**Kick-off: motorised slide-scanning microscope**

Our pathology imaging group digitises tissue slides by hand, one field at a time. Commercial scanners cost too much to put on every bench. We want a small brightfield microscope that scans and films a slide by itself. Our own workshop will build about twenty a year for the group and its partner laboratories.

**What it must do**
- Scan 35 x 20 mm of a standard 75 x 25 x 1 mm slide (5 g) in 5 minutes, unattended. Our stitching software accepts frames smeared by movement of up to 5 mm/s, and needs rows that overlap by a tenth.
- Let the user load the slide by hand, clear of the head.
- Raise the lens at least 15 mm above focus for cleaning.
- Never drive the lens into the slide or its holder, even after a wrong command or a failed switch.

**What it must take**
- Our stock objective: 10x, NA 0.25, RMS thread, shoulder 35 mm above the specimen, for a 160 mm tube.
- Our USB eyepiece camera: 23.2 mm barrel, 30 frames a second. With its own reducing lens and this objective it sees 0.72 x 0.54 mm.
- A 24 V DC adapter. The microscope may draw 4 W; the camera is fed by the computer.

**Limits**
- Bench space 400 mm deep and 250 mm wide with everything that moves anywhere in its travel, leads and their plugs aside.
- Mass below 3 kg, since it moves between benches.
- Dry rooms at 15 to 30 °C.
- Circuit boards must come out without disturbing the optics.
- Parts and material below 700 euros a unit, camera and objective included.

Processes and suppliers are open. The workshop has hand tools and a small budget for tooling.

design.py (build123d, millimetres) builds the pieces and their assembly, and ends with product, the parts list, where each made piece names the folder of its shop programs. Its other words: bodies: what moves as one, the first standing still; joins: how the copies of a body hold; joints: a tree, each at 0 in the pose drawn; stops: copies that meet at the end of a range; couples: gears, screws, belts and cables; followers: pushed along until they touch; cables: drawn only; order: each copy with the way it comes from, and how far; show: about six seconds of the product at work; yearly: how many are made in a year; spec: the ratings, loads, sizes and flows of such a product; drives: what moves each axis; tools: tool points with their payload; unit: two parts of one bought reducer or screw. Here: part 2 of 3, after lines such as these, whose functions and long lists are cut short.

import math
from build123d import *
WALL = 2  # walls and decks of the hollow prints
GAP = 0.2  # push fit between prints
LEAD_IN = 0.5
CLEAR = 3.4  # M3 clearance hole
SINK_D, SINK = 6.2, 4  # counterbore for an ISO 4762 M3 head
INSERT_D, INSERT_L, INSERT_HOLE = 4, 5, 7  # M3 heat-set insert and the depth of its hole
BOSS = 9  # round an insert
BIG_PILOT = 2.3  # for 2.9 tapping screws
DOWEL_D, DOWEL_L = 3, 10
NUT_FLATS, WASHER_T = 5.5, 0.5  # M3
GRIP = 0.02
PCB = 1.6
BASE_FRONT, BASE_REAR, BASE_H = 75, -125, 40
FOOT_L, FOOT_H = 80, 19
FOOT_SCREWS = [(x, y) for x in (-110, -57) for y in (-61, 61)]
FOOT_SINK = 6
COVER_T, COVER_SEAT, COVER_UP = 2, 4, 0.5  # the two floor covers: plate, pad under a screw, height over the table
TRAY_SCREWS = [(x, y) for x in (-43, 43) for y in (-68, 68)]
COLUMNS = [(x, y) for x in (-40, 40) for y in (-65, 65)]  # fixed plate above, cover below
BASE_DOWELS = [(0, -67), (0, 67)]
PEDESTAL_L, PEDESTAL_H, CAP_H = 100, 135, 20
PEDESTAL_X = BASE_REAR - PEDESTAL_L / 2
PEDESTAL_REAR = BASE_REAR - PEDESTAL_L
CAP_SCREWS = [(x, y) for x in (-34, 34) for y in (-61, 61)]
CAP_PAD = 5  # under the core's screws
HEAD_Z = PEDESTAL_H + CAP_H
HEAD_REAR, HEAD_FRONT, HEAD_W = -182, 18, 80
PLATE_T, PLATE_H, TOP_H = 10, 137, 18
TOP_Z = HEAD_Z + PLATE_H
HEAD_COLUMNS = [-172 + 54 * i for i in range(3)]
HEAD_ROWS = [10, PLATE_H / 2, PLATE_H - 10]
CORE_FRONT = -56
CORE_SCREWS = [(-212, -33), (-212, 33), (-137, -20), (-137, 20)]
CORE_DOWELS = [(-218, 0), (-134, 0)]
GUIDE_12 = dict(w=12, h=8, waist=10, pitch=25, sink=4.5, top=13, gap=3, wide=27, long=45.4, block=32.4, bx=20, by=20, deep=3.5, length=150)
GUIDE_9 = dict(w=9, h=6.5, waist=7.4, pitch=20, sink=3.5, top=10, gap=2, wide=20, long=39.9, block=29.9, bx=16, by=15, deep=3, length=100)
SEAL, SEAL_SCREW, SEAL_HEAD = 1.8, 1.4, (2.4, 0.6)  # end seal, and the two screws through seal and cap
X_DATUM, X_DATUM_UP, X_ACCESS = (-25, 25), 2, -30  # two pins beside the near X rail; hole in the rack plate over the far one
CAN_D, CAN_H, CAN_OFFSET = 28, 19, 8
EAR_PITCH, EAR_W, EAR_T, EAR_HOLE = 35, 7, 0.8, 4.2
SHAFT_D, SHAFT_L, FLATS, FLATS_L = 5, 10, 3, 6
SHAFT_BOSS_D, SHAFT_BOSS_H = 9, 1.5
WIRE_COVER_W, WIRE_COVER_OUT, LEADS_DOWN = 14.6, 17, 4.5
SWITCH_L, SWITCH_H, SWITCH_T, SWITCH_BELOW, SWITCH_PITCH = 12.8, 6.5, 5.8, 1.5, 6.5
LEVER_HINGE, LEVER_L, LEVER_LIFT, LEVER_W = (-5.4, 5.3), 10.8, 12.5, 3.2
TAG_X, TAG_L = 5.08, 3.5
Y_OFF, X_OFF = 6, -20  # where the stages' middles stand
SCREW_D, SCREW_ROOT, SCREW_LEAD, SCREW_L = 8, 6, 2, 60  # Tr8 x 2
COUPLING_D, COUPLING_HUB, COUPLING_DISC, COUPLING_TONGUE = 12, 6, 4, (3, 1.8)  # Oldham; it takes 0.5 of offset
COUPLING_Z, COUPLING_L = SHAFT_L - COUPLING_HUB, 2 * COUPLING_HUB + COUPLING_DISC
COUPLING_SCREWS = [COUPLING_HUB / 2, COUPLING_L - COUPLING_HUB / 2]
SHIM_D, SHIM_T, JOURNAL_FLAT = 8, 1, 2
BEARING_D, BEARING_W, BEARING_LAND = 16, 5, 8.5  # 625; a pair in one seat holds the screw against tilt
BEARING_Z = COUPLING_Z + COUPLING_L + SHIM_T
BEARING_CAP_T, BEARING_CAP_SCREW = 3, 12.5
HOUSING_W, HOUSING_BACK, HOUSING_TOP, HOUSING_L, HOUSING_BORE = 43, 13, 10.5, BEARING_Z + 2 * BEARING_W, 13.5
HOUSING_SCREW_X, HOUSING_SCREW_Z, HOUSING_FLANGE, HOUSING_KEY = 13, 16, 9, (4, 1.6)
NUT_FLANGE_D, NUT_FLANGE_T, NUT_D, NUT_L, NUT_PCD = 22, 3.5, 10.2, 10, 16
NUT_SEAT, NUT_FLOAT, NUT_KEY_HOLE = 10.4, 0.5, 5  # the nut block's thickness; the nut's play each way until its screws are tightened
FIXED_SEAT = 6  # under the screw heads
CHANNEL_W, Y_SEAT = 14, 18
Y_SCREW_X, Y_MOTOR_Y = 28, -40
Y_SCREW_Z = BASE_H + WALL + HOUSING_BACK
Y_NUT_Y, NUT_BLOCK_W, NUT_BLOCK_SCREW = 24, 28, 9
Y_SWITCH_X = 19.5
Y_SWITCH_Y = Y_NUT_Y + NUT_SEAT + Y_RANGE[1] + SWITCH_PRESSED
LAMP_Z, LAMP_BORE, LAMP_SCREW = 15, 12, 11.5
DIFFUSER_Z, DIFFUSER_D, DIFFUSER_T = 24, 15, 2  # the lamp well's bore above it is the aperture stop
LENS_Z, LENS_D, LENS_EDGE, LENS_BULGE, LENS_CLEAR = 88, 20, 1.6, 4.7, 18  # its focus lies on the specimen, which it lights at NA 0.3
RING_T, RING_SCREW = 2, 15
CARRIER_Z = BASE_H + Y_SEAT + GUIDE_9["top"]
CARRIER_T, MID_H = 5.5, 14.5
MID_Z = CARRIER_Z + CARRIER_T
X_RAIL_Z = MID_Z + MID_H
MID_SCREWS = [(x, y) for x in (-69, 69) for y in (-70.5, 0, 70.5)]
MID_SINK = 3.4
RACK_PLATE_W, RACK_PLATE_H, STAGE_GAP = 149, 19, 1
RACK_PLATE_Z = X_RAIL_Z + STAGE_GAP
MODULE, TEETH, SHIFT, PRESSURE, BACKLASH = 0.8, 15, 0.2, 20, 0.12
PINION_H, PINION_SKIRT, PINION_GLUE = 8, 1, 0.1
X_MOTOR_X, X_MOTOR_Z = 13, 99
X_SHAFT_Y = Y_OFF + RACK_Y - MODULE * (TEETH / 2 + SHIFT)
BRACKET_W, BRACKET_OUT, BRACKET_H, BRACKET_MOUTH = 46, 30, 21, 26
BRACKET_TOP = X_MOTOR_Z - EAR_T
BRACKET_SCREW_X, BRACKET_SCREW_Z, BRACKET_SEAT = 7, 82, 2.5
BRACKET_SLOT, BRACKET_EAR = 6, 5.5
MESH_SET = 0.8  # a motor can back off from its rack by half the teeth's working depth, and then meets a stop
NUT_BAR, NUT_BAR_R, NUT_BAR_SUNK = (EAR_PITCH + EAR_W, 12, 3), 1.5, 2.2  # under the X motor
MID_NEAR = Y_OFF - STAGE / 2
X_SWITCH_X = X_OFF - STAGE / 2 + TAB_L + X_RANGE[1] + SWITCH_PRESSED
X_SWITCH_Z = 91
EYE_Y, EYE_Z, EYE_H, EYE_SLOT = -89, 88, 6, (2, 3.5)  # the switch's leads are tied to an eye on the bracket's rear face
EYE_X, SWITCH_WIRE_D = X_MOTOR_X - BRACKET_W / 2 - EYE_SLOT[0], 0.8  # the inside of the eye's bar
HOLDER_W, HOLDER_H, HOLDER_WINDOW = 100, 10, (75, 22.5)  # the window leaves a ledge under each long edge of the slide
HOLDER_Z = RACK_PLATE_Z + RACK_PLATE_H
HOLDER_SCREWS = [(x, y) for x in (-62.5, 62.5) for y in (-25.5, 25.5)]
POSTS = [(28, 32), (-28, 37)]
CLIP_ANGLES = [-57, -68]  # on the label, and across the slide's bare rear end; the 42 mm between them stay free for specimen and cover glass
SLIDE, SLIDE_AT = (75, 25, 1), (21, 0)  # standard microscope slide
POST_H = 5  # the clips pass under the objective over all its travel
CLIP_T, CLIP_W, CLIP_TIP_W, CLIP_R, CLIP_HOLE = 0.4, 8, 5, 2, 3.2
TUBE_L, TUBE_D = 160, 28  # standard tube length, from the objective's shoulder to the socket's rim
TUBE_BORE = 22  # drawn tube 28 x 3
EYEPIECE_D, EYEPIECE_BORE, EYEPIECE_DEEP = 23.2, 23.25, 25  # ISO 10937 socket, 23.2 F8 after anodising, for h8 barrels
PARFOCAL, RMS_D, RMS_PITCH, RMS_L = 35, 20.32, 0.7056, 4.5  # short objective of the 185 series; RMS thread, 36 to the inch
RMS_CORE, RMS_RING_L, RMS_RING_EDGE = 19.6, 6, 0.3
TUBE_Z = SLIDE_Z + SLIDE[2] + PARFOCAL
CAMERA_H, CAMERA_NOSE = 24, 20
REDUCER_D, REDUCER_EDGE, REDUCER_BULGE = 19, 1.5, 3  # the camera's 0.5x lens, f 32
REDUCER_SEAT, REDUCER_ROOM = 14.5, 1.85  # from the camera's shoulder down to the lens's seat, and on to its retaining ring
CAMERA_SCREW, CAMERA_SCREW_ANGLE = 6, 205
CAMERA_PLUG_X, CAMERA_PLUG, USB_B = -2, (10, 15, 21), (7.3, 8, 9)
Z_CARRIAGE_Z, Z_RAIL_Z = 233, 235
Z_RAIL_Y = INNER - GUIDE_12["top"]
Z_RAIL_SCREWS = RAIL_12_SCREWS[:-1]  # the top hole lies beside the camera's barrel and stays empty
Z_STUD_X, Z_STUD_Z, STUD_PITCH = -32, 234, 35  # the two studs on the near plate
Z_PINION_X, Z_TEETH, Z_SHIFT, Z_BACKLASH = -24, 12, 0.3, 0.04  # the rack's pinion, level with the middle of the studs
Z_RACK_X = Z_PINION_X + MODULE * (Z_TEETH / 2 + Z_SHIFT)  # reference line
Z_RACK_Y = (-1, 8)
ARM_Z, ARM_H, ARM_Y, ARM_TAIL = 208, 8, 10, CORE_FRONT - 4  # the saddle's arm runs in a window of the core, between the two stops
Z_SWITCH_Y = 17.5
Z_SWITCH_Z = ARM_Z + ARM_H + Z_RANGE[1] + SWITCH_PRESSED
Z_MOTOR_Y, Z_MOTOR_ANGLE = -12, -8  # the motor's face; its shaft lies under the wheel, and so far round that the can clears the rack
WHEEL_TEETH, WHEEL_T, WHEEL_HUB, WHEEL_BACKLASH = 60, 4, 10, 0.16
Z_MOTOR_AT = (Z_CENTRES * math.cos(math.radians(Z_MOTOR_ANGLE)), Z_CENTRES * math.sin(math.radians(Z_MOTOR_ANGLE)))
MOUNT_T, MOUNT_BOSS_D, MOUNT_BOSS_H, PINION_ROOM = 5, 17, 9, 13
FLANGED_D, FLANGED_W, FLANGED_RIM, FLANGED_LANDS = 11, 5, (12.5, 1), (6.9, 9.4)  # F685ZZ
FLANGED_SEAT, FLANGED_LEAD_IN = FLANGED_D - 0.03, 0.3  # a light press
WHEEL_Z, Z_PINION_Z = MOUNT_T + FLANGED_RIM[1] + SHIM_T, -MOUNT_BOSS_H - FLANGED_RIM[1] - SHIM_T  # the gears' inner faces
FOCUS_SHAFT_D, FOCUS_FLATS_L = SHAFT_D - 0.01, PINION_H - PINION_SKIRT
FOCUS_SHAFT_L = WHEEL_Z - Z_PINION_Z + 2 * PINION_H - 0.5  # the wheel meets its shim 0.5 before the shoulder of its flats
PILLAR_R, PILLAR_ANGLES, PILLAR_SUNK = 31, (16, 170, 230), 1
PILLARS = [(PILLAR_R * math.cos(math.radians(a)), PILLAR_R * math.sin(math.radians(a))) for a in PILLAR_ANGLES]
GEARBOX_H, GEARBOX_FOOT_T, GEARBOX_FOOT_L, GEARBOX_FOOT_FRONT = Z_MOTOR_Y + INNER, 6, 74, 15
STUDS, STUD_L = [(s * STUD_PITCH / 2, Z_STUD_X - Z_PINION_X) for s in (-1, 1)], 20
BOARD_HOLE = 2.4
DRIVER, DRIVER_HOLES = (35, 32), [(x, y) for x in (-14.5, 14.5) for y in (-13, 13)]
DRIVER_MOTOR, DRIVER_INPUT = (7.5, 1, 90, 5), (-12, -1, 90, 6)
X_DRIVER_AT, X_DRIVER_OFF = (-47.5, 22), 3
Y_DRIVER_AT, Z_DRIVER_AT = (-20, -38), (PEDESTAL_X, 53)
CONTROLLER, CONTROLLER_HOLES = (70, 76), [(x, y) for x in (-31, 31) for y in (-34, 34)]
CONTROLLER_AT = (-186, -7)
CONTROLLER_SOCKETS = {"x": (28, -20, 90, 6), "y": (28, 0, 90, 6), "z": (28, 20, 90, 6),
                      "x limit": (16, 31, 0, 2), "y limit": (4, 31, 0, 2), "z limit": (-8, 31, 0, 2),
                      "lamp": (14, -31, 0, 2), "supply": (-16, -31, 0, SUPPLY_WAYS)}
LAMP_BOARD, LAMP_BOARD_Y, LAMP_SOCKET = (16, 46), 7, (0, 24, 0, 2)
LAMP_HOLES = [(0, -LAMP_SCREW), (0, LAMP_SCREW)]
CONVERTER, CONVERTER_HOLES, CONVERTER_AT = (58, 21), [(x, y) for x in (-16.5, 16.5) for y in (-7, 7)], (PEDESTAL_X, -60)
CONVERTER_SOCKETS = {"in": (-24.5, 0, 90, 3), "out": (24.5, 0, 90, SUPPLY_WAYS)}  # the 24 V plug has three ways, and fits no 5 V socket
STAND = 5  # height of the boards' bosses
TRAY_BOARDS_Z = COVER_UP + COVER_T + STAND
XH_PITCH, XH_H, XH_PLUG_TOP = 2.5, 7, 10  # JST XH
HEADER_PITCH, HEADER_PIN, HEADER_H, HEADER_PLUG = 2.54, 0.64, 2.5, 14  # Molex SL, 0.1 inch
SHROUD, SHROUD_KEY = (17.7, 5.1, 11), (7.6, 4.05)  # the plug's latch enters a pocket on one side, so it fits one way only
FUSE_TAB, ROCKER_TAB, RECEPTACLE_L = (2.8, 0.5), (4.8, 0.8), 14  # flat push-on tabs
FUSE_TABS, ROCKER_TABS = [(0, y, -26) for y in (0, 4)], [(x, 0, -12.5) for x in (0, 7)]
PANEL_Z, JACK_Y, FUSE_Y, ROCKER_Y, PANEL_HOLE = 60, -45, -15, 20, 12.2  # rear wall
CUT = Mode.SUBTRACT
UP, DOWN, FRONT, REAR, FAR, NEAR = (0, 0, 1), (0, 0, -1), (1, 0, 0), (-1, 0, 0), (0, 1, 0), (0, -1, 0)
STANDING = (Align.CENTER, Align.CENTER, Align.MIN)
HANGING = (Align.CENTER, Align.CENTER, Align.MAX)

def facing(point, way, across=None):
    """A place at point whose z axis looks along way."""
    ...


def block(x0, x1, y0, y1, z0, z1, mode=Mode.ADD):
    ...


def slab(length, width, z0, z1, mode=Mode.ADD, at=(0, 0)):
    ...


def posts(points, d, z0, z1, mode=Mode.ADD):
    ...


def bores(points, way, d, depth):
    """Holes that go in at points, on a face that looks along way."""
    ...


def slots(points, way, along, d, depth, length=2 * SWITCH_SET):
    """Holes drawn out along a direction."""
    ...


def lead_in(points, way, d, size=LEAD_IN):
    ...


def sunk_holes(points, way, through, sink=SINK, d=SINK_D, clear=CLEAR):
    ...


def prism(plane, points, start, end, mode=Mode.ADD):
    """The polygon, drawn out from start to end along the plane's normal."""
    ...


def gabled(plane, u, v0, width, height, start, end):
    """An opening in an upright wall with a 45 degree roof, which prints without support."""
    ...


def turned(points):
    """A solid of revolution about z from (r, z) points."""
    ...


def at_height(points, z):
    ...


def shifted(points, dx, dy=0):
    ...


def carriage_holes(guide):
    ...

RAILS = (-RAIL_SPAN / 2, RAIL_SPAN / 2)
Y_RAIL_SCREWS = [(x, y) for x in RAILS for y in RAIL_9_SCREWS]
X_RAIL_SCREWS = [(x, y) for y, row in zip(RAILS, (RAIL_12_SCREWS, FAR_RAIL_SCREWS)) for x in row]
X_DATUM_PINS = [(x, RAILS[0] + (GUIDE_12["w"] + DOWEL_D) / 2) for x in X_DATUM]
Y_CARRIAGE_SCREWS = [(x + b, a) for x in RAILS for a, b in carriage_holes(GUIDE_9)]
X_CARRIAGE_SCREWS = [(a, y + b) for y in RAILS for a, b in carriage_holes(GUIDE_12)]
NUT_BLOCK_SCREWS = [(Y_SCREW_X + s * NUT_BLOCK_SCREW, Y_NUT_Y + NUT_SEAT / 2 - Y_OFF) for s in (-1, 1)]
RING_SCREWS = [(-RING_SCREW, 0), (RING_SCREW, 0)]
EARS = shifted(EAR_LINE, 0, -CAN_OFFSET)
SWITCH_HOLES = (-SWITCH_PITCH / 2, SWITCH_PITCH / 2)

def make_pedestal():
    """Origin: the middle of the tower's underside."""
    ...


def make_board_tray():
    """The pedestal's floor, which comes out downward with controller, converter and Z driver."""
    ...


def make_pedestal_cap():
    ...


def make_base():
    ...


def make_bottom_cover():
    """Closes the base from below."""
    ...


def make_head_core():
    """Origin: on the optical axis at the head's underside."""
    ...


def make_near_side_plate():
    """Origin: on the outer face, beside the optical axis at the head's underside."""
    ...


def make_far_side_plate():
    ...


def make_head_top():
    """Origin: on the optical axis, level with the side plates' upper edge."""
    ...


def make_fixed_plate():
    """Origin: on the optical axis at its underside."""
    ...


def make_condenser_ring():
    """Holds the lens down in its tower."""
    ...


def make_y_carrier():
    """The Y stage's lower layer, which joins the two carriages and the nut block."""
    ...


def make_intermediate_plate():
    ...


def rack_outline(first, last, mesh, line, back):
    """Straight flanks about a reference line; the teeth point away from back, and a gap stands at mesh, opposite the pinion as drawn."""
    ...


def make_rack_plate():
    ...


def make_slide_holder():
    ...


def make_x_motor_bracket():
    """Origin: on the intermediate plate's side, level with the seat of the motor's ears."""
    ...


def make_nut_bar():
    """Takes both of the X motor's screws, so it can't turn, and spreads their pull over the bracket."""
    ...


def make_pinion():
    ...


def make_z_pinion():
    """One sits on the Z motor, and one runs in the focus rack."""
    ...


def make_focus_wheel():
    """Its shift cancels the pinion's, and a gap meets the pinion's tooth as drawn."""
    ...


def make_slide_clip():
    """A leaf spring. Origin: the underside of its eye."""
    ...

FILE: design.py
# ---- Screw drive. Origin: the screw's axis on the motor's face, the can toward -y
def make_screw_housing():
    w, narrow = HOUSING_W / 2, HOUSING_SCREW_X + BOSS / 2
    with BuildPart() as housing:
        prism(Plane.XY, [(-w, -HOUSING_BACK), (w, -HOUSING_BACK), (w, -3), (9, HOUSING_TOP), (-9, HOUSING_TOP), (-w, -3)], 0, HOUSING_L)
        for s in (-1, 1):
            block(s * narrow, s * w, -HOUSING_BACK, HOUSING_TOP, HOUSING_FLANGE, HOUSING_L, CUT)
        slab(HOUSING_KEY[0] + GAP, 2 * (HOUSING_KEY[1] + GAP), 0, HOUSING_L, CUT, (0, -HOUSING_BACK))
        bores([(0, 0, 0)], DOWN, SHAFT_BOSS_D + GAP, WALL)  # pilot for the motor's boss
        lead_in([(0, 0, 0)], DOWN, SHAFT_BOSS_D + GAP)
        bores([(0, 0, HOUSING_L)], UP, HOUSING_BORE, HOUSING_L - WALL)
        bores([(0, 0, HOUSING_L)], UP, BEARING_D, HOUSING_L - BEARING_Z)  # seat of two 625 bearings
        lead_in([(0, 0, HOUSING_L)], UP, BEARING_D)
        gabled(Plane.XZ, 0, COUPLING_Z + COUPLING_SCREWS[0] - 2.5, 5, 4, -HOUSING_TOP, 0)  # for the key
        bores([(s * BEARING_CAP_SCREW, 0, HOUSING_L) for s in (-1, 1)], UP, BIG_PILOT, 8)
        bores(at_height(EARS, 0), DOWN, INSERT_D, INSERT_HOLE)
        bores([(s * HOUSING_SCREW_X, -HOUSING_BACK, HOUSING_SCREW_Z) for s in (-1, 1)], NEAR, INSERT_D, INSERT_HOLE)
    return housing.part


def make_bearing_cap():
    with BuildPart() as cap:
        with BuildSketch():
            Circle(HOUSING_TOP)
            SlotCenterToCenter(2 * BEARING_CAP_SCREW, 8)
            Circle(HOUSING_BORE / 2, mode=CUT)
        extrude(amount=BEARING_CAP_T)
        bores([(s * BEARING_CAP_SCREW, 0, BEARING_CAP_T) for s in (-1, 1)], UP, 3.2, BEARING_CAP_T)
    return cap.part


def make_y_nut_block():
    """Origin: the screw's axis on the nut's flange; +y is up."""
    top = CARRIER_Z - Y_SCREW_Z
    with BuildPart() as nut_block:
        block(-NUT_BLOCK_W / 2, NUT_BLOCK_W / 2, 1 - HOUSING_BACK, top, 0, NUT_SEAT)
        bores([(0, 0, NUT_SEAT)], UP, NUT_D + 2 * NUT_FLOAT, NUT_SEAT)
        lead_in([(0, 0, 0)], DOWN, NUT_D + 2 * NUT_FLOAT)
        slots([(0, 0, NUT_SEAT)], UP, FRONT, 3 + 2 * NUT_FLOAT, NUT_SEAT, NUT_PCD)
        bores([(s * NUT_BLOCK_SCREW, top, NUT_SEAT / 2) for s in (-1, 1)], FAR, INSERT_D, INSERT_HOLE)
    return nut_block.part


# ---- Optics and focus drive
TUBE_TAPS = [Z_RAIL_Z + d - TUBE_Z for d in Z_RAIL_SCREWS]
CAMERA_SCREW_WAY = (math.cos(math.radians(CAMERA_SCREW_ANGLE)), math.sin(math.radians(CAMERA_SCREW_ANGLE)), 0)
Z_EARS = shifted(EARS, *Z_MOTOR_AT)


def at_camera_screw(r):
    """A point on the axis of the camera's set screw, in the tube's coordinates."""
    return r * CAMERA_SCREW_WAY[0], r * CAMERA_SCREW_WAY[1], TUBE_L - CAMERA_SCREW


def make_z_motor_mount():
    """Carries the motor and both bearings of the focus shaft, so that one piece sets the gears' distance."""
    with BuildPart() as mount:
        with BuildSketch():
            Polygon(*PILLARS, Z_EARS[1], align=None)
            offset(amount=BOSS / 2 + WALL)
        extrude(amount=MOUNT_T)
        posts([(0, 0)], MOUNT_BOSS_D, -MOUNT_BOSS_H, 0)
        bores([(0, 0, MOUNT_T)], UP, FLANGED_SEAT, MOUNT_T + MOUNT_BOSS_H)
        lead_in([(0, 0, MOUNT_T)], UP, FLANGED_SEAT, FLANGED_LEAD_IN)
        lead_in([(0, 0, -MOUNT_BOSS_H)], DOWN, FLANGED_SEAT, FLANGED_LEAD_IN)
        bores([(*Z_MOTOR_AT, 0)], DOWN, SHAFT_BOSS_D + GAP, MOUNT_T)  # pilot for the motor's boss
        lead_in([(*Z_MOTOR_AT, 0)], DOWN, SHAFT_BOSS_D + GAP)
        bores([(*Z_MOTOR_AT, MOUNT_T)], UP, PINION_ROOM, MOUNT_T - WALL)
        bores(at_height(Z_EARS, 0), DOWN, INSERT_D, MOUNT_T)
        sunk_holes(at_height(PILLARS, MOUNT_T), UP, MOUNT_T, PILLAR_SUNK, BOSS + GAP)
    return mount.part


def make_gearbox_foot():
    """Lies on the near plate, and stands the motor mount off on three pillars round the wheel."""
    tail, face, tip = CORE_FRONT + MESH_SET - Z_PINION_X, GEARBOX_H - GEARBOX_FOOT_T, MOUNT_T - PILLAR_SUNK
    with BuildPart() as foot:
        block(-GEARBOX_FOOT_L / 2, GEARBOX_FOOT_L / 2, tail, GEARBOX_FOOT_FRONT, face, GEARBOX_H)  # its tail stops on the core's wall
        fillet(foot.edges().filter_by(Axis.Z), 4)
        posts(PILLARS, BOSS, tip, face)
        chamfer(foot.edges().group_by(Axis.Z)[0], 0.4)
        bores(at_height(PILLARS, tip), DOWN, INSERT_D, INSERT_HOLE)
        bores([(0, 0, GEARBOX_H)], UP, WHEEL_HUB + 4, GEARBOX_FOOT_T)
        bores(at_height(STUDS, GEARBOX_H), UP, INSERT_D, GEARBOX_FOOT_T)
    return foot.part


def make_focus_shaft():
    """Both ends are alike, with the two flats of a motor's shaft. Origin: the pinion's end."""
    with BuildPart() as shaft:
        posts([(0, 0)], FOCUS_SHAFT_D, 0, FOCUS_SHAFT_L)
        chamfer(shaft.edges().filter_by(GeomType.CIRCLE), FLANGED_LEAD_IN)
        for z in (0, FOCUS_SHAFT_L - FOCUS_FLATS_L):
            for s in (-1, 1):
                block(-SHAFT_D, SHAFT_D, s * FLATS / 2, s * SHAFT_D, z, z + FOCUS_FLATS_L, CUT)
    return shaft.part


def make_optical_tube():
    r, mouth, bore, c = TUBE_D / 2, EYEPIECE_BORE / 2, TUBE_BORE / 2, LEAD_IN
    with BuildPart() as tube:
        turned([(mouth + c, 0), (r - c, 0), (r, c), (r, TUBE_L - c), (r - c, TUBE_L), (mouth + c, TUBE_L), (mouth, TUBE_L - c), (mouth, TUBE_L - EYEPIECE_DEEP),
                (bore, TUBE_L - EYEPIECE_DEEP), (bore, RMS_RING_L), (mouth, RMS_RING_L), (mouth, c)])
        bores([(0, r, z) for z in TUBE_TAPS], FAR, 3, r)
        bores([at_camera_screw(r)], CAMERA_SCREW_WAY, 3, r)
    return tube.part


def make_objective_ring():
    """Carries the RMS thread; bonded against a step in the tube's foot, flush with its end."""
    r, bore, c = EYEPIECE_D / 2, RMS_D / 2, RMS_RING_EDGE
    with BuildPart() as objective_ring:
        turned([(bore, 0), (r, 0), (r, RMS_RING_L - c), (r - c, RMS_RING_L), (bore, RMS_RING_L)])
    return objective_ring.part


def make_tube_saddle():
    """Lies between tube and rail, and reaches round the tube with the focus rack. Origin: the optical axis at the rail's middle."""
    low, high, w, arm = TUBE_Z - Z_RAIL_Z, TUBE_Z + TUBE_L - Z_RAIL_Z, GUIDE_12["w"] / 2, ARM_Z - Z_RAIL_Z
    tip, (near, far) = Z_RACK_X - MODULE, Z_RACK_Y
    with BuildPart() as saddle:
        prism(Plane.ZX, rack_outline(low, high, Z_STUD_Z - Z_RAIL_Z, Z_RACK_X, w), near, Z_RAIL_Y)
        prism(Plane.XY, [(tip, far), (tip + Z_RAIL_Y - far, Z_RAIL_Y), (tip, Z_RAIL_Y)], low, high, CUT)
        block(ARM_TAIL, 0, ARM_Y, Z_RAIL_Y, arm, arm + ARM_H)
        posts([(0, 0)], TUBE_D, low, high, CUT)
        block(-TUBE_D / 2, w, near, 0, low, high, CUT)
        bores([(0, Z_RAIL_Y, z) for z in Z_RAIL_SCREWS], FAR, CLEAR, Z_RAIL_Y)
    return saddle.part


# ---- Bare boards
def bare_board(size, holes, middle=(0, 0)):
    with BuildPart() as board:
        slab(*size, 0, PCB, at=middle)
        bores(at_height(holes, PCB), UP, BOARD_HOLE, PCB)
    return board.part


def make_driver_board():
    return bare_board(DRIVER, DRIVER_HOLES)


def make_controller_board():
    return bare_board(CONTROLLER, CONTROLLER_HOLES)


def make_converter():
    return bare_board(CONVERTER, CONVERTER_HOLES)


def make_lamp_board():
    return bare_board(LAMP_BOARD, LAMP_HOLES, (0, LAMP_BOARD_Y))


# ---- Bought: guides. The rail's underside lies on z = 0, along x
def rail_section(guide, play):
    w, n, h = guide["w"] / 2 + play, guide["waist"] / 2 + play, guide["h"]
    side = [(w, -play), (w, h * 0.45), (n, h * 0.58), (n, h * 0.68), (w, h * 0.8), (w, h * 0.95 + play), (w - h * 0.05, h + play)]
    return side + [(-y, z) for y, z in side[::-1]]


def make_rail(guide):
    count = (guide["length"] - 10) // guide["pitch"] + 1
    with BuildPart() as rail:
        prism(Plane.YZ, rail_section(guide, 0), -guide["length"] / 2, guide["length"] / 2)
        with Locations((0, 0, guide["h"])):
            with GridLocations(guide["pitch"], 1, count, 1):
                CounterBoreHole(1.75, 3, guide["sink"])
    return rail.part


def seal_screws(guide, x):
    return [(x, s * (guide["bx"] / 2 - 2), guide["top"] - 3) for s in (-1, 1)]


def make_carriage(guide):
    with BuildPart() as carriage:
        slab(guide["block"], guide["wide"], guide["gap"], guide["top"])
        chamfer(carriage.edges().filter_by(Axis.X).group_by(Axis.Z)[-1], 0.3)
        prism(Plane.YZ, rail_section(guide, 0.1), -guide["long"], guide["long"], CUT)
        bores(at_height(carriage_holes(guide), guide["top"]), UP, 3, guide["deep"])
        head, high = SEAL_HEAD
        with Locations(*[facing(p, (s, 0, 0)) for s in (-1, 1) for p in seal_screws(guide, s * guide["long"] / 2)]):
            Cylinder(SEAL_SCREW / 2, (guide["long"] - guide["block"]) / 2, align=HANGING)
            Cylinder(head / 2, high, align=STANDING)
            with Locations((0, 0, high)):
                Box(head, high / 2, high, mode=CUT)
    return carriage.part


def carriage_ends(guide, start, end, inset):
    with BuildPart() as ends:
        for s in (-1, 1):
            block(s * start, s * end, inset - guide["wide"] / 2, guide["wide"] / 2 - inset, guide["gap"], guide["top"] - inset)
        prism(Plane.YZ, rail_section(guide, 0.2), -guide["long"], guide["long"], CUT)
        bores(seal_screws(guide, end), FRONT, SEAL_SCREW + 0.1, 2 * end)
    return ends.part


def make_end_caps(guide):
    return carriage_ends(guide, guide["block"] / 2, guide["long"] / 2 - SEAL, 0.3)


def make_end_seals(guide):
    return carriage_ends(guide, guide["long"] / 2 - SEAL, guide["long"] / 2, 0.6)


# ---- Bought: drives
def make_motor():
    with BuildPart() as motor:
        posts([(0, -CAN_OFFSET)], CAN_D, -CAN_H, 0)
        fillet(motor.edges().group_by(Axis.Z)[0], 0.8)
        with BuildSketch():
            with Locations((0, -CAN_OFFSET)):
                SlotCenterToCenter(EAR_PITCH, EAR_W)
        extrude(amount=-EAR_T)
        posts([(0, 0)], SHAFT_BOSS_D, 0, SHAFT_BOSS_H)
        bores([(s * EAR_PITCH / 2, -CAN_OFFSET, 0) for s in (-1, 1)], UP, EAR_HOLE, EAR_T)
        posts([(0, 0)], SHAFT_D + 0.1, -6, 2, CUT)
    return motor.part


def make_motor_wire_cover():
    with BuildPart() as cover:
        block(-WIRE_COVER_W / 2, WIRE_COVER_W / 2, -CAN_OFFSET - WIRE_COVER_OUT, -CAN_OFFSET, 1 - CAN_H, -1)
        fillet(cover.edges().filter_by(Axis.Z), 1)
        posts([(0, -CAN_OFFSET)], CAN_D, -CAN_H, 0, CUT)
    return cover.part


def make_motor_shaft():
    with BuildPart() as shaft:
        posts([(0, 0)], SHAFT_D - 0.02, -5.5, SHAFT_L)
        for s in (-1, 1):
            block(-SHAFT_D, SHAFT_D, s * FLATS / 2, s * SHAFT_D, SHAFT_L - FLATS_L, SHAFT_L, CUT)
    return shaft.part


def make_coupling_hub():
    """Origin: its outer face; the tongue runs along x, and the set screw comes from +y."""
    with BuildPart() as hub:
        posts([(0, 0)], COUPLING_D, 0, COUPLING_HUB + COUPLING_TONGUE[1])
        for s in (-1, 1):
            block(-COUPLING_D, COUPLING_D, s * COUPLING_TONGUE[0] / 2, s * COUPLING_D, COUPLING_HUB, COUPLING_L, CUT)
        posts([(0, 0)], SHAFT_D, 0, COUPLING_L, CUT)
        bores([(0, COUPLING_D / 2, COUPLING_SCREWS[0])], FAR, 3, COUPLING_D / 2)
    return hub.part


def make_coupling_disc():
    wide, deep = COUPLING_TONGUE
    with BuildPart() as disc:
        posts([(0, 0)], COUPLING_D, 0, COUPLING_DISC)
        slab(COUPLING_D, wide, 0, deep, CUT)
        slab(wide, COUPLING_D, COUPLING_DISC - deep, COUPLING_DISC, CUT)
    return disc.part


def make_lead_screw():
    r, root, journal, start, end = SCREW_D / 2, SCREW_ROOT / 2, SHAFT_D / 2 - 0.005, COUPLING_Z + COUPLING_L - COUPLING_HUB + 0.3, HOUSING_L + SCREW_L
    points = [(0, start), (journal - 0.3, start), (journal, start + 0.3), (journal, HOUSING_L), (r, HOUSING_L)]
    for z in range(HOUSING_L + 3, end - 1, SCREW_LEAD):
        points += [(r, z), (root, z + 0.3), (root, z + 1), (r, z + 1.3)]
    with BuildPart() as screw:
        turned(points + [(r, end - 1), (root, end), (0, end)])
        block(JOURNAL_FLAT, r, -r, r, start, COUPLING_Z + COUPLING_L, CUT)
    return screw.part


def make_lead_nut():
    with BuildPart() as nut:
        posts([(0, 0)], NUT_D, -NUT_FLANGE_T - 1.5, NUT_L)
        posts([(0, 0)], NUT_FLANGE_D, -NUT_FLANGE_T, 0)
        posts([(0, 0)], SCREW_D + 0.1, -NUT_L, NUT_L, CUT)
        with PolarLocations(NUT_PCD / 2, 4):
            Cylinder(1.5, 2 * NUT_FLANGE_T, mode=CUT)
    return nut.part


def ring(outer, inner, z0, z1):
    with BuildPart() as part:
        posts([(0, 0)], outer, z0, z1)
        posts([(0, 0)], inner, z0, z1, CUT)
    return part.part


def make_bearing_inner():
    return ring(BEARING_LAND, SHAFT_D, 0, BEARING_W)


def make_bearing_outer():
    return ring(BEARING_D, BEARING_LAND + 0.6, 0, BEARING_W)


def make_flanged_inner():
    return ring(FLANGED_LANDS[0], SHAFT_D, -FLANGED_W, 0)


def make_flanged_outer():
    """With its two shields. Origin: the flange's outer face."""
    r, rim, rim_t = FLANGED_D / 2, FLANGED_RIM[0] / 2, FLANGED_RIM[1]
    shield, land, sunk = FLANGED_LANDS[0] / 2 + 0.3, FLANGED_LANDS[1] / 2, 0.3
    with BuildPart() as outer:
        turned([(shield, -sunk), (land, -sunk), (land, 0), (rim, 0), (rim, -rim_t), (r, -rim_t), (r, -FLANGED_W), (land, -FLANGED_W), (land, sunk - FLANGED_W), (shield, sunk - FLANGED_W)])
    return outer.part


def make_switch_case():
    top = SWITCH_H - SWITCH_BELOW
    with BuildPart() as case:
        block(-SWITCH_L / 2, SWITCH_L / 2, -SWITCH_BELOW, top, 0, SWITCH_T)
        chamfer(case.edges().filter_by(Axis.Z), 0.4)
        posts([(d, 0) for d in SWITCH_HOLES], 2.1, 0, SWITCH_T, CUT)
        posts([LEVER_HINGE], 1.3, (SWITCH_T - LEVER_W) / 2 - 0.1, (SWITCH_T + LEVER_W) / 2 + 0.1, CUT)
    return case.part


def make_switch_lever():
    with BuildPart() as lever:
        with Locations(Location((*LEVER_HINGE, SWITCH_T / 2), (0, 0, LEVER_LIFT))):
            Cylinder(0.6, LEVER_W)
            Box(LEVER_L, 0.3, LEVER_W, align=(Align.MIN, Align.CENTER, Align.CENTER))
    return lever.part

def make_switch_terminals():
    with BuildPart() as tags:
        with Locations(*[(k * TAG_X, -SWITCH_BELOW - TAG_L / 2, SWITCH_T / 2) for k in (-1, 0, 1)]):
            Box(0.5, TAG_L, 1.2)
    return tags.part


# ---- Bought: optics
def make_objective():
    """Origin: its shoulder; the tip stands 7 over the specimen."""
    with BuildPart() as objective:
        turned([(4, RMS_L), (RMS_D / 2, RMS_L), (RMS_D / 2, 0), (11, 0), (11, -14), (10.4, -15), (9.5, -15), (9.5, -18), (9.2, -18), (9.2, -19), (9.5, -19),
                (9.5, -24.5), (7, -28), (3, -28), (3, -26), (4, -26), (4, -22), (3.5, -22), (3.5, -20), (4, -20)])
    return objective.part


def make_objective_glass():
    with BuildPart() as glass:
        posts([(0, 0)], 8, -26, -22)
    return glass.part


def make_camera():
    """The sensor's long side lies across the rows. Origin: the shoulder that rests on the tube."""
    r, nose = TUBE_D / 2, EYEPIECE_D / 2
    with BuildPart() as camera:
        turned([(0, 2), (9, 2), (9, -CAMERA_NOSE), (nose - LEAD_IN, -CAMERA_NOSE), (nose, LEAD_IN - CAMERA_NOSE), (nose, 0), (r - 1, 0), (r, 1), (r, CAMERA_H - 1), (r - 1, CAMERA_H), (0, CAMERA_H)])
        posts([(0, 0)], REDUCER_D, -REDUCER_SEAT - REDUCER_ROOM, -REDUCER_SEAT, CUT)
        slab(*USB_B[:2], CAMERA_H - USB_B[2], CAMERA_H, CUT, (CAMERA_PLUG_X, 0))  # USB-B socket
    return camera.part


def make_camera_plug():
    with BuildPart() as plug:
        slab(*CAMERA_PLUG[:2], 0, CAMERA_PLUG[2])
        fillet(plug.edges().filter_by(Axis.Z), 1.5)
        slab(USB_B[0] + 2 * GRIP, USB_B[1], -USB_B[2], 0)
        with Locations((0, 0, CAMERA_PLUG[2])):
            Cone(4, 2.6, 7, align=STANDING)
    return plug.part


def make_host_plug():
    """USB-A, lying flat; the lead enters at the origin."""
    with BuildPart() as plug:
        block(-28, 0, -8, 8, -4, 4)
        fillet(plug.edges().filter_by(Axis.X), 2)
        block(-40, -28, -6, 6, -2.25, 2.25)
        block(-40, -31, -5.7, 5.7, 0, 1.95, CUT)
    return plug.part


def plano_convex(d, edge, bulge):
    with BuildPart() as lens:
        with BuildSketch(Plane.XZ):
            with BuildLine():
                TangentArc((0, edge + bulge), (d / 2, edge), tangent=(1, 0))
                Polyline((d / 2, edge), (d / 2, 0), (0, 0), (0, edge + bulge))
            make_face()
        revolve(axis=Axis.Z)
    return lens.part


def make_condenser_lens():
    return plano_convex(LENS_D, LENS_EDGE, LENS_BULGE)


def make_camera_lens():
    return plano_convex(REDUCER_D, REDUCER_EDGE, REDUCER_BULGE)


def make_diffuser():
    with BuildPart() as diffuser:
        posts([(0, 0)], DIFFUSER_D, 0, DIFFUSER_T)
    return diffuser.part


def make_slide():
    with BuildPart() as slide:
        Box(*SLIDE, align=STANDING)
    return slide.part


# ---- Bought: electrics
def make_xh_socket(ways):
    half = (ways - 1) * XH_PITCH / 2 + 2.45
    with BuildPart() as socket:
        block(-half, half, -3.4, 2.35, 0, XH_H)
        block(0.8 - half, half - 0.8, -2.6, 1.55, 2, XH_H, CUT)
        block(-0.9, 0.9, 1.55, 2.35, 3, XH_H, CUT)  # keyway
    return socket.part


def make_xh_plug(ways):
    half = (ways - 1) * XH_PITCH / 2 + 1.65
    with BuildPart() as plug:
        block(-half, half, -2.6 - GRIP, 1.55 + GRIP, 2, XH_PLUG_TOP)
        block(-0.8, 0.8, 1.55, 2.3, 3.2, XH_PLUG_TOP)  # key
        block(-half - 0.8, half + 0.8, -2.6, 1.55, XH_PLUG_TOP - 1, XH_PLUG_TOP)
    return plug.part


HEADER_PINS = [(HEADER_PITCH * (k - (DRIVER_INPUT[3] - 1) / 2), 0) for k in range(DRIVER_INPUT[3])]


def make_header_contact():
    with BuildPart() as contact:
        slab(HEADER_PIN, HEADER_PIN, 0, HEADER_H + 6)
    return contact.part


def make_header():
    (length, width, height), (key, key_out) = SHROUD, SHROUD_KEY
    with BuildPart() as header:
        slab(length, width, 0, height)
        block(-key / 2, key / 2, -key_out, 0, 0, height)
        slab(DRIVER_INPUT[3] * HEADER_PITCH + GAP, HEADER_PITCH + GAP, HEADER_H, height, CUT)
        block(1 - key / 2, key / 2 - 1, 0.8 - key_out, 0, HEADER_H, height, CUT)
        with Locations(*HEADER_PINS):
            Box(HEADER_PIN, HEADER_PIN, HEADER_H, align=STANDING, mode=CUT)
    return header.part


def make_header_plug():
    key, key_out = SHROUD_KEY
    with BuildPart() as plug:
        slab(DRIVER_INPUT[3] * HEADER_PITCH, HEADER_PITCH, HEADER_H, HEADER_H + HEADER_PLUG)
        block(1.1 - key / 2, key / 2 - 1.1, 0.9 - key_out, 0, HEADER_H + 1, HEADER_PLUG)
        with Locations(*HEADER_PINS):
            Box(HEADER_PIN, HEADER_PIN - 2 * GRIP, HEADER_H + 7, align=STANDING, mode=CUT)
    return plug.part


def make_receptacle(tab):
    """An insulated push-on terminal. Origin: its mouth; the lead leaves toward -z."""
    with BuildPart() as receptacle:
        slab(tab[0] + 2, 3, -RECEPTACLE_L, 0)
        fillet(receptacle.edges().filter_by(Axis.Z), 0.6)
        slab(tab[0], tab[1] - 2 * GRIP, -8, 0, CUT)
    return receptacle.part


def make_dc_socket():
    with BuildPart() as socket:
        turned([(0, -14), (6, -14), (6, 0), (6.9, 0), (6.9, 1.5), (6.4, 2), (3.15, 2), (3.15, -8), (1.2, -8), (1.2, 1), (0, 1)])
        for y in (0, 4):
            slab(2.2, 0.4, -18.5, -14, at=(0, y))
    return socket.part


def make_fuse_holder():
    with BuildPart() as holder:
        turned([(0, -26), (5, -26), (5, -11), (6, -11), (6, 0), (7.5, 0), (7.5, 2), (6, 2), (6, 9), (5, 10), (0, 10)])
        slab(1.2, 12, 8.5, 10, CUT)
        for x, y, z in FUSE_TABS:
            slab(*FUSE_TAB, z - 6.5, z, at=(x, y))
    return holder.part


def make_rocker_switch():
    end = 9.4
    with BuildPart() as switch:
        slab(21, 15, 0, 2)
        fillet(switch.edges().filter_by(Axis.Z), 1)
        slab(18.9, 12.7, -12.5, 0)
        for s in (-1, 1):
            prism(Plane.XZ, [(s * end, -WALL), (s * (end + 0.75), -WALL - 0.05), (s * end, -8)], -3, 3)  # snap wedges
        prism(Plane.XZ, [(-8, 2), (8, 2), (8, 2.4), (0, 2.6), (-7, 5)], -5.3, 5.3)
        for x, y, z in ROCKER_TABS:
            slab(*ROCKER_TAB[::-1], z - 7.5, z, at=(x, y))
    return switch.part


# ---- Bought: fasteners. A screw's origin is the face that bears on the work; its shank points to -z
def hexagon(flats, z0, z1, mode=Mode.ADD):
    corner = flats / math.sqrt(3)
    prism(Plane.XY, [(corner * math.cos(k * math.pi / 3), corner * math.sin(k * math.pi / 3)) for k in range(6)], z0, z1, mode)


def make_cap_screw(length, d=3, head=5.5, key=2.5):
    r, edge = d / 2, d / 10
    with BuildPart() as screw:
        turned([(0, -length), (r - edge, -length), (r, edge - length), (r, 0), (head / 2, 0), (head / 2, d - edge), (head / 2 - edge, d), (0, d)])
        hexagon(key, d / 2, d, CUT)
    return screw.part


def make_countersunk_screw(length):
    with BuildPart() as screw:
        turned([(0, -length), (1.2, -length), (1.5, 0.3 - length), (1.5, -1.86), (3.36, 0), (0, 0)])
        hexagon(2, -1.3, 0, CUT)
    return screw.part


def make_set_screw(length):
    with BuildPart() as screw:
        turned([(0, -length), (1.15, -length), (1.5, 0.35 - length), (1.5, 0), (0, 0)])
        hexagon(1.5, -1.2, 0, CUT)
    return screw.part


def make_tapping_screw(d, length):
    head, high = 0.95 * d, 0.83 * d
    with BuildPart() as screw:
        turned([(0, -length), (0.1 * d, -length), (d / 2, 0.8 * d - length), (d / 2, 0), (head, 0), (head, 0.58 * high), (0.66 * head, high), (0, high)])
        slab(d, 0.22 * d, high / 2, high, CUT)
        slab(0.22 * d, d, high / 2, high, CUT)
    return screw.part


def make_nut(flats, bore, height):
    with BuildPart() as nut:
        hexagon(flats, 0, height)
        posts([(0, 0)], bore, 0, height, CUT)
    return nut.part


def make_cable_tie(span, height):
    """Origin: the middle of the run that passes through the post or eye."""
    half = span / 2
    with BuildPart() as tie:
        block(-1.25, 1.25, -half - 1, half + 1, -1.5 - height, 0.5)
        block(-1.25, 1.25, -half, half, -0.5 - height, -0.5, CUT)
        block(-2.35, 2.35, half, half + 3.6, -4.5, 0.5)  # ratchet head
    return tie.part


def make_cable_band():
    with BuildPart() as band:
        with BuildSketch():
            SlotOverall(6.4, 2)
            SlotOverall(5.6, 1.2, mode=CUT)
        extrude(amount=4, both=True)
    return band.part


def make_clip_post():
    with BuildPart() as post:
        hexagon(NUT_FLATS, 0, POST_H)
        posts([(0, 0)], 3, -6, 0)
        bores([(0, 0, POST_H)], UP, 3, POST_H - 0.7)
    return post.part


def make_dowel():
    r = DOWEL_D / 2
    with BuildPart() as dowel:
        turned([(0, 0), (r - 0.3, 0), (r, 0.3), (r, DOWEL_L - 0.3), (r - 0.3, DOWEL_L), (0, DOWEL_L)])
    return dowel.part


# ---- Where the units stand
AT_PEDESTAL = Location((PEDESTAL_X, 0, 0))
AT_TRAY = Location((PEDESTAL_X, 0, COVER_UP))
AT_CAP = Location((PEDESTAL_X, 0, PEDESTAL_H))
AT_FIXED = Location((0, 0, BASE_H))
AT_HEAD = Location((0, 0, HEAD_Z))
AT_CARRIER = Location((0, Y_OFF, CARRIER_Z))
AT_MID = Location((0, Y_OFF, MID_Z))
AT_RACK = Location((X_OFF, Y_OFF, RACK_PLATE_Z))
AT_HOLDER = Location((X_OFF, Y_OFF, HOLDER_Z))
AT_TUBE = Location((0, 0, TUBE_Z))
AT_CAMERA = Location((0, 0, TUBE_Z + TUBE_L))
AT_GEARBOX = facing((Z_PINION_X, Z_MOTOR_Y, Z_STUD_Z), NEAR, DOWN)
AT_Z_PINION = AT_GEARBOX * facing((0, 0, Z_PINION_Z), DOWN, REAR)
AT_MOTOR = {"x": Location((X_MOTOR_X, X_SHAFT_Y, X_MOTOR_Z)), "y": facing((Y_SCREW_X, Y_MOTOR_Y, Y_SCREW_Z), FAR, REAR), "z": AT_GEARBOX * Pos(*Z_MOTOR_AT)}
AT_NUT = facing((Y_SCREW_X, Y_NUT_Y, Y_SCREW_Z), FAR, REAR)
AT_HUBS = [AT_MOTOR["y"] * Pos(0, 0, COUPLING_Z), AT_MOTOR["y"] * facing((0, 0, COUPLING_Z + COUPLING_L), DOWN, FAR)]
ON_SHAFT = Location((0, 0, SHAFT_L - FLATS_L - PINION_SKIRT))
AT_SWITCH = {"x": facing((X_SWITCH_X, MID_NEAR - BRACKET_EAR, X_SWITCH_Z), NEAR, UP), "y": facing((Y_SWITCH_X, Y_SWITCH_Y, BASE_H + WALL), UP, REAR),
             "z": facing((CORE_FRONT, Z_SWITCH_Y, Z_SWITCH_Z), FRONT, NEAR)}
AT_DRIVER = {"x": facing((BASE_FRONT + X_DRIVER_OFF, *X_DRIVER_AT), FRONT, FAR), "y": facing((*Y_DRIVER_AT, BASE_H - WALL - STAND), DOWN, FRONT), "z": Location((*Z_DRIVER_AT, TRAY_BOARDS_Z))}
AT_CONTROLLER = Location((*CONTROLLER_AT, TRAY_BOARDS_Z))
AT_CONVERTER = Location((*CONVERTER_AT, TRAY_BOARDS_Z))
AT_LAMP = Location((0, 0, LAMP_Z - PCB))
AT_JACK, AT_FUSE, AT_ROCKER = (facing((PEDESTAL_REAR, y, PANEL_Z), REAR, UP) for y in (JACK_Y, FUSE_Y, ROCKER_Y))
AT_HOST_PLUG = Location((-215, 88, 4))
BAND_WAY = (1, 0.6, 0)
AT_BAND = facing((72, -108, 7.5), BAND_WAY, UP)
AT_EYE = facing((EYE_X + 0.5, EYE_Y, EYE_Z), FRONT, NEAR)

COPIES = {}  # piece: the place of each copy
ROLES = {}  # what copies are there for: their names


def fit(role, piece, *places):
    for place in places:
        COPIES.setdefault(piece, []).append(place)
        ROLES.setdefault(role, []).append(f"{piece}-{len(COPIES[piece])}")


def named(*roles):
    return [name for role in roles for name in ROLES[role]]


def on(frame, points, way=UP):
    return [frame * facing(p, way) for p in points]


def fit_screws(role, length, frame, points, way, grip, piece=None):
    """M3 cap screws whose heads bear at points, each with its insert, grip further in."""
    places = on(frame, points, way)
    fit(role, piece or f"Screw M3x{length}", *places)
    fit(role + " inserts", "Insert", *[p * Pos(0, 0, -grip) for p in places])


def socket_place(board, socket):
    x, y, angle, _ = socket
    return board * Location((x, y, PCB), angle)


def fit_socket(role, board, socket):
    fit(role + " socket", f"XH socket {socket[3]}", socket_place(board, socket))
    fit(role + " plug", f"XH plug {socket[3]}", socket_place(board, socket))


def fit_guide(role, size, rail, carriage):
    fit(role + " rail", f"Rail {size}", rail)
    for piece in ("Carriage", "End caps", "End seals"):
        fit(role + " carriage", f"{piece} {size}", carriage)


WORLD = Location()
for i, r in enumerate(RAILS):
    fit_guide(f"y{i}", 9, Location((r, 0, BASE_H + Y_SEAT), 90), Location((r, Y_OFF, BASE_H + Y_SEAT), 90))
for i, r in enumerate(RAILS):
    fit_guide(f"x{i}", 12, Location((0, Y_OFF + r, X_RAIL_Z)), Location((X_OFF, Y_OFF + r, X_RAIL_Z)))
fit_guide("z", 12, facing((0, Z_RAIL_Y, Z_RAIL_Z), FAR, UP), facing((0, Z_RAIL_Y, Z_CARRIAGE_Z), FAR, UP))

for axis in "xyz":
    fit(axis + " motor", "Motor", AT_MOTOR[axis])
    fit(axis + " motor", "Motor wire cover", AT_MOTOR[axis])
    fit(axis + " shaft", "Motor shaft", AT_MOTOR[axis])
    fit(axis + " switch", "Limit switch", AT_SWITCH[axis])
    fit(axis + " switch", "Limit switch terminals", AT_SWITCH[axis])
    fit(axis + " lever", "Limit switch lever", AT_SWITCH[axis])
    fit(axis + " switch screws", "Tapping screw 1.6x10" if axis == "x" else "Screw M1.6x10", *on(AT_SWITCH[axis], [(d, 0, SWITCH_T) for d in SWITCH_HOLES]))
    fit(axis + " driver", "Driver board", AT_DRIVER[axis])
    fit(axis + " driver screws", "Tapping screw 2.2x6.5", *on(AT_DRIVER[axis], at_height(DRIVER_HOLES, PCB)))
    fit_socket(axis + " motor", AT_DRIVER[axis], DRIVER_MOTOR)
    at_header = socket_place(AT_DRIVER[axis], DRIVER_INPUT)
    fit(axis + " input socket", "Pin header", at_header)
    fit(axis + " input socket", "Header contact", *[at_header * Pos(x, y) for x, y in HEADER_PINS])
    fit(axis + " input plug", "Header plug", at_header)

for axis in "yz":
    fit(axis + " switch washers", "Washer M1.6", *on(AT_SWITCH[axis], [(d, 0, -WALL) for d in SWITCH_HOLES], DOWN))
    fit(axis + " switch nuts", "Nut M1.6", *on(AT_SWITCH[axis], [(d, 0, -WALL - 0.3) for d in SWITCH_HOLES], DOWN))

for role, z in (("rear bearing", BEARING_Z), ("front bearing", BEARING_Z + BEARING_W)):
    fit(role, "Bearing outer ring", AT_MOTOR["y"] * Pos(0, 0, z))
    fit(role, "Bearing inner ring", AT_MOTOR["y"] * Pos(0, 0, z))
fit("bearing cap screws", "Tapping screw 2.9x9.5", *on(AT_MOTOR["y"], [(s * BEARING_CAP_SCREW, 0, HOUSING_L + BEARING_CAP_T) for s in (-1, 1)]))
fit("screw shim", "Shim", AT_MOTOR["y"] * Pos(0, 0, BEARING_Z - SHIM_T))
fit("coupling", "Coupling hub", *AT_HUBS)
fit("coupling", "Coupling disc", AT_HUBS[0] * Pos(0, 0, COUPLING_HUB))
# Both set screws bear on flats and go in with threadlocker
fit("set screws", "Set screw M3x4", *[hub * facing((0, flat + 4, COUPLING_SCREWS[0]), FAR) for hub, flat in zip(AT_HUBS, (FLATS / 2, JOURNAL_FLAT))])
fit("nut washers", "Washer", *on(AT_NUT, [(s * NUT_PCD / 2, 0, NUT_SEAT) for s in (-1, 1)]))
fit("nut screws", "Screw M3x16", *on(AT_NUT, [(s * NUT_PCD / 2, 0, NUT_SEAT + WASHER_T) for s in (-1, 1)]))
fit("y motor washers", "Small washer", *on(AT_MOTOR["y"], at_height(EARS, -EAR_T), DOWN))
fit_screws("y motor screws", 6, AT_MOTOR["y"], at_height(EARS, -EAR_T - WASHER_T), DOWN, EAR_T + WASHER_T)
fit_screws("housing screws", 8, AT_MOTOR["y"], [(s * HOUSING_SCREW_X, -HOUSING_BACK - WALL, HOUSING_SCREW_Z) for s in (-1, 1)], NEAR, WALL)

for role, socket in CONTROLLER_SOCKETS.items():
    fit_socket("controller " + role, AT_CONTROLLER, socket)
for role, socket in CONVERTER_SOCKETS.items():
    fit_socket("converter " + role, AT_CONVERTER, socket)
fit_socket("lamp", AT_LAMP, LAMP_SOCKET)
fit("fuse leads", "Receptacle 2.8", *[AT_FUSE * Location(p) for p in FUSE_TABS])
fit("rocker leads", "Receptacle 4.8", *[AT_ROCKER * Location(p, 90) for p in ROCKER_TABS])
fit("pedestal board screws", "Tapping screw 2.2x6.5", *on(AT_CONTROLLER, at_height(CONTROLLER_HOLES, PCB)), *on(AT_CONVERTER, at_height(CONVERTER_HOLES, PCB)))
fit("lamp screws", "Tapping screw 2.2x6.5", *on(AT_LAMP, at_height(LAMP_HOLES, 0), DOWN))
fit("ring screws", "Tapping screw 2.2x6.5", *on(WORLD, at_height(RING_SCREWS, LENS_Z + LENS_EDGE + RING_T)))

fit_screws("cover", 8, WORLD, at_height(COLUMNS, COVER_UP), DOWN, COVER_SEAT, "Countersunk screw M3x8")
fit_screws("tray", 8, AT_TRAY, at_height(TRAY_SCREWS, 0), DOWN, COVER_SEAT, "Countersunk screw M3x8")
fit_screws("foot", 20, WORLD, at_height(FOOT_SCREWS, BASE_H - FOOT_SINK), UP, BASE_H - FOOT_SINK - FOOT_H)
fit_screws("cap", 20, AT_CAP, at_height(CAP_SCREWS, CAP_H - SINK), UP, CAP_H - SINK)
fit_screws("core", 10, AT_HEAD, at_height(CORE_SCREWS, -CAP_PAD), DOWN, CAP_PAD)
fit("base dowels", "Dowel", *on(AT_FIXED, at_height(BASE_DOWELS, -DOWEL_L / 2)))
fit("core dowels", "Dowel", *on(AT_HEAD, at_height(CORE_DOWELS, -DOWEL_L / 2)))
BRIGHT = {(0, 0), (0, 2), (2, 0), (2, 1)}
for side, s in (("near", -1), ("far", 1)):
    for i, x in enumerate(HEAD_COLUMNS):
        for j, z in enumerate(HEAD_ROWS):
            fit_screws(f"{side} {'top' if j == 2 else 'core'}", 10, AT_HEAD, [(x, s * (HEAD_W / 2 - SINK), z)], (0, s, 0), PLATE_T - SINK, None if (i, j) in BRIGHT else "Black screw M3x10")
fit("z carriage screws", "Screw M3x10", *on(WORLD, [(a, HEAD_W / 2 - 3, Z_CARRIAGE_Z + b) for a, b in carriage_holes(GUIDE_12)], FAR))
fit("z rail screws", "Screw M3x10", *on(WORLD, [(0, Z_RAIL_Y + GUIDE_12["h"] - GUIDE_12["sink"], Z_RAIL_Z + d) for d in Z_RAIL_SCREWS], FAR))
fit("z motor washers", "Small washer", *on(AT_MOTOR["z"], at_height(EARS, -EAR_T), DOWN))
fit_screws("z motor screws", 6, AT_MOTOR["z"], at_height(EARS, -EAR_T - WASHER_T), DOWN, EAR_T + WASHER_T)
fit("rack pinion", "Z pinion", AT_Z_PINION)
fit("motor pinion", "Z pinion", AT_MOTOR["z"] * ON_SHAFT)
for role, at_gear in (("pinion", AT_Z_PINION), ("wheel", AT_GEARBOX * Pos(0, 0, WHEEL_Z))):
    for piece in ("Flanged bearing outer ring", "Flanged bearing inner ring"):
        fit(role + " bearing", piece, at_gear * Pos(0, 0, -SHIM_T))
    fit(role + " shim", "Shim", at_gear * Pos(0, 0, -SHIM_T))
fit_screws("pillar screws", 10, AT_GEARBOX, at_height(PILLARS, 0), DOWN, MOUNT_T - PILLAR_SUNK)
# The studs go in with threadlocker, and a key in their sockets holds them while the nuts are tightened.
fit_screws("studs", STUD_L, AT_GEARBOX, at_height(STUDS, GEARBOX_H + STUD_L - INSERT_L), UP, STUD_L - INSERT_L, f"Set screw M3x{STUD_L}")
fit("mount washers", "Washer", *on(AT_GEARBOX, at_height(STUDS, GEARBOX_H + PLATE_T)))
fit("mount nuts", "Nut", *on(AT_GEARBOX, at_height(STUDS, GEARBOX_H + PLATE_T + WASHER_T)))
fit("camera screw", "Set screw M3x3", *on(AT_TUBE, [at_camera_screw(EYEPIECE_D / 2 + 3)], CAMERA_SCREW_WAY))

fit_screws("fixed", 10, AT_FIXED, at_height(COLUMNS, FIXED_SEAT), UP, FIXED_SEAT)
fit_screws("y rails", 8, AT_FIXED, at_height(Y_RAIL_SCREWS, Y_SEAT + GUIDE_9["h"] - GUIDE_9["sink"]), UP, GUIDE_9["h"] - GUIDE_9["sink"])
fit("carrier screws", "Screw M3x8", *on(AT_CARRIER, at_height(Y_CARRIAGE_SCREWS, CARRIER_T)))
fit_screws("nut block", 10, AT_CARRIER, at_height(NUT_BLOCK_SCREWS, CARRIER_T), UP, CARRIER_T)
fit_screws("mid", 16, AT_MID, at_height(MID_SCREWS, MID_H - MID_SINK), UP, MID_H - MID_SINK)
fit_screws("x rails", 8, AT_MID, at_height(X_RAIL_SCREWS, MID_H + GUIDE_12["h"] - GUIDE_12["sink"]), UP, GUIDE_12["h"] - GUIDE_12["sink"])
fit("datum pins", "Dowel", *on(AT_MID, at_height(X_DATUM_PINS, MID_H + X_DATUM_UP - DOWEL_L)))
fit_screws("bracket", 8, WORLD, [(X_MOTOR_X + s * BRACKET_SCREW_X, MID_NEAR - BRACKET_SEAT, BRACKET_SCREW_Z) for s in (-1, 1)], NEAR, BRACKET_SEAT)
fit("x motor washers", "Small washer", *on(AT_MOTOR["x"], at_height(EARS, 0)))
fit("x motor screws", "Screw M3x25", *on(AT_MOTOR["x"], at_height(EARS, WASHER_T)))  # 0.15 N m, with threadlocker: 13 MPa under the ears, 4 over the bar
fit("rack screws", "Screw M3x6", *on(AT_RACK, at_height(X_CARRIAGE_SCREWS, RACK_PLATE_H - SINK)))
fit_screws("holder", 16, AT_HOLDER, at_height(HOLDER_SCREWS, HOLDER_H), UP, HOLDER_H)
fit_screws("posts", 6, AT_HOLDER, at_height(POSTS, HOLDER_H), UP, 0, "Clip post")
fit("clips", "Slide clip", *[AT_HOLDER * Location((x, y, HOLDER_H + POST_H), a) for (x, y), a in zip(POSTS, CLIP_ANGLES)])
fit("clip screws", "Black screw M3x4", *on(AT_HOLDER, at_height(POSTS, HOLDER_H + POST_H + CLIP_T)))


def copies(piece, shape):
    return [place * shape for place in COPIES[piece]]


if __name__ == "__main__":
    assembly = Compound(children=[
        AT_PEDESTAL * make_pedestal(),  # Pedestal-1
        AT_CAP * make_pedestal_cap(),  # Pedestal cap-1
        WORLD * make_base(),  # Base-1
        Location((0, 0, COVER_UP)) * make_bottom_cover(),  # Bottom cover-1
        AT_TRAY * make_board_tray(),  # Board tray-1
        AT_HEAD * make_head_core(),  # Head core-1
        Location((0, -HEAD_W / 2, HEAD_Z)) * make_near_side_plate(),  # Near side plate-1
        Location((0, HEAD_W / 2, HEAD_Z)) * make_far_side_plate(),  # Far side plate-1
        Location((0, 0, TOP_Z)) * make_head_top(),  # Head top-1
        AT_FIXED * make_fixed_plate(),  # Fixed plate-1
        Location((0, 0, DIFFUSER_Z)) * make_diffuser(),  # Diffuser-1
        Location((0, 0, LENS_Z)) * make_condenser_lens(),  # Condenser lens-1
        Location((0, 0, LENS_Z + LENS_EDGE)) * make_condenser_ring(),  # Condenser ring-1
        AT_CARRIER * make_y_carrier(),  # Y carrier-1
        AT_NUT * make_y_nut_block(),  # Y nut block-1
        AT_MID * make_intermediate_plate(),  # Intermediate plate-1
        Location((X_MOTOR_X, MID_NEAR, BRACKET_TOP)) * make_x_motor_bracket(),  # X motor bracket-1
        AT_MOTOR["x"] * Location((0, -CAN_OFFSET, NUT_BAR_SUNK - NUT_BAR[2] - BRACKET_H - EAR_T)) * make_nut_bar(),  # Nut bar-1
        AT_MOTOR["x"] * ON_SHAFT * make_pinion(),  # Pinion-1
        AT_RACK * make_rack_plate(),  # Rack plate-1
        AT_HOLDER * make_slide_holder(),  # Slide holder-1
        AT_HOLDER * Location((*SLIDE_AT, HOLDER_H)) * make_slide(),  # Slide-1
        *copies("Slide clip", make_slide_clip()),  # Slide clip
        *copies("Clip post", make_clip_post()),  # Clip post
        AT_GEARBOX * make_z_motor_mount(),  # Z motor mount-1
        AT_GEARBOX * make_gearbox_foot(),  # Gearbox foot-1
        *copies("Z pinion", make_z_pinion()),  # Z pinion
        AT_GEARBOX * Location((0, 0, WHEEL_Z)) * make_focus_wheel(),  # Focus wheel-1
        AT_GEARBOX * Location((0, 0, Z_PINION_Z - PINION_H)) * make_focus_shaft(),  # Focus shaft-1
        *copies("Flanged bearing outer ring", make_flanged_outer()),  # Flanged bearing outer ring
        *copies("Flanged bearing inner ring", make_flanged_inner()),  # Flanged bearing inner ring
        AT_TUBE * make_optical_tube(),  # Optical tube-1
        AT_TUBE * make_objective_ring(),  # Objective ring-1

        Location((0, 0, Z_RAIL_Z)) * make_tube_saddle(),  # Tube saddle-1
        AT_TUBE * make_objective(),  # Objective-1
        AT_TUBE * make_objective_glass(),  # Objective glass-1
        AT_CAMERA * make_camera(),  # Camera-1
        AT_CAMERA * facing((0, 0, -REDUCER_SEAT), DOWN) * make_camera_lens(),  # Camera lens-1
        AT_CAMERA * Location((CAMERA_PLUG_X, 0, CAMERA_H)) * make_camera_plug(),  # Camera plug-1
        AT_HOST_PLUG * make_host_plug(),  # Host plug-1
        *copies("Rail 9", make_rail(GUIDE_9)),  # Rail 9
        *copies("Carriage 9", make_carriage(GUIDE_9)),  # Carriage 9
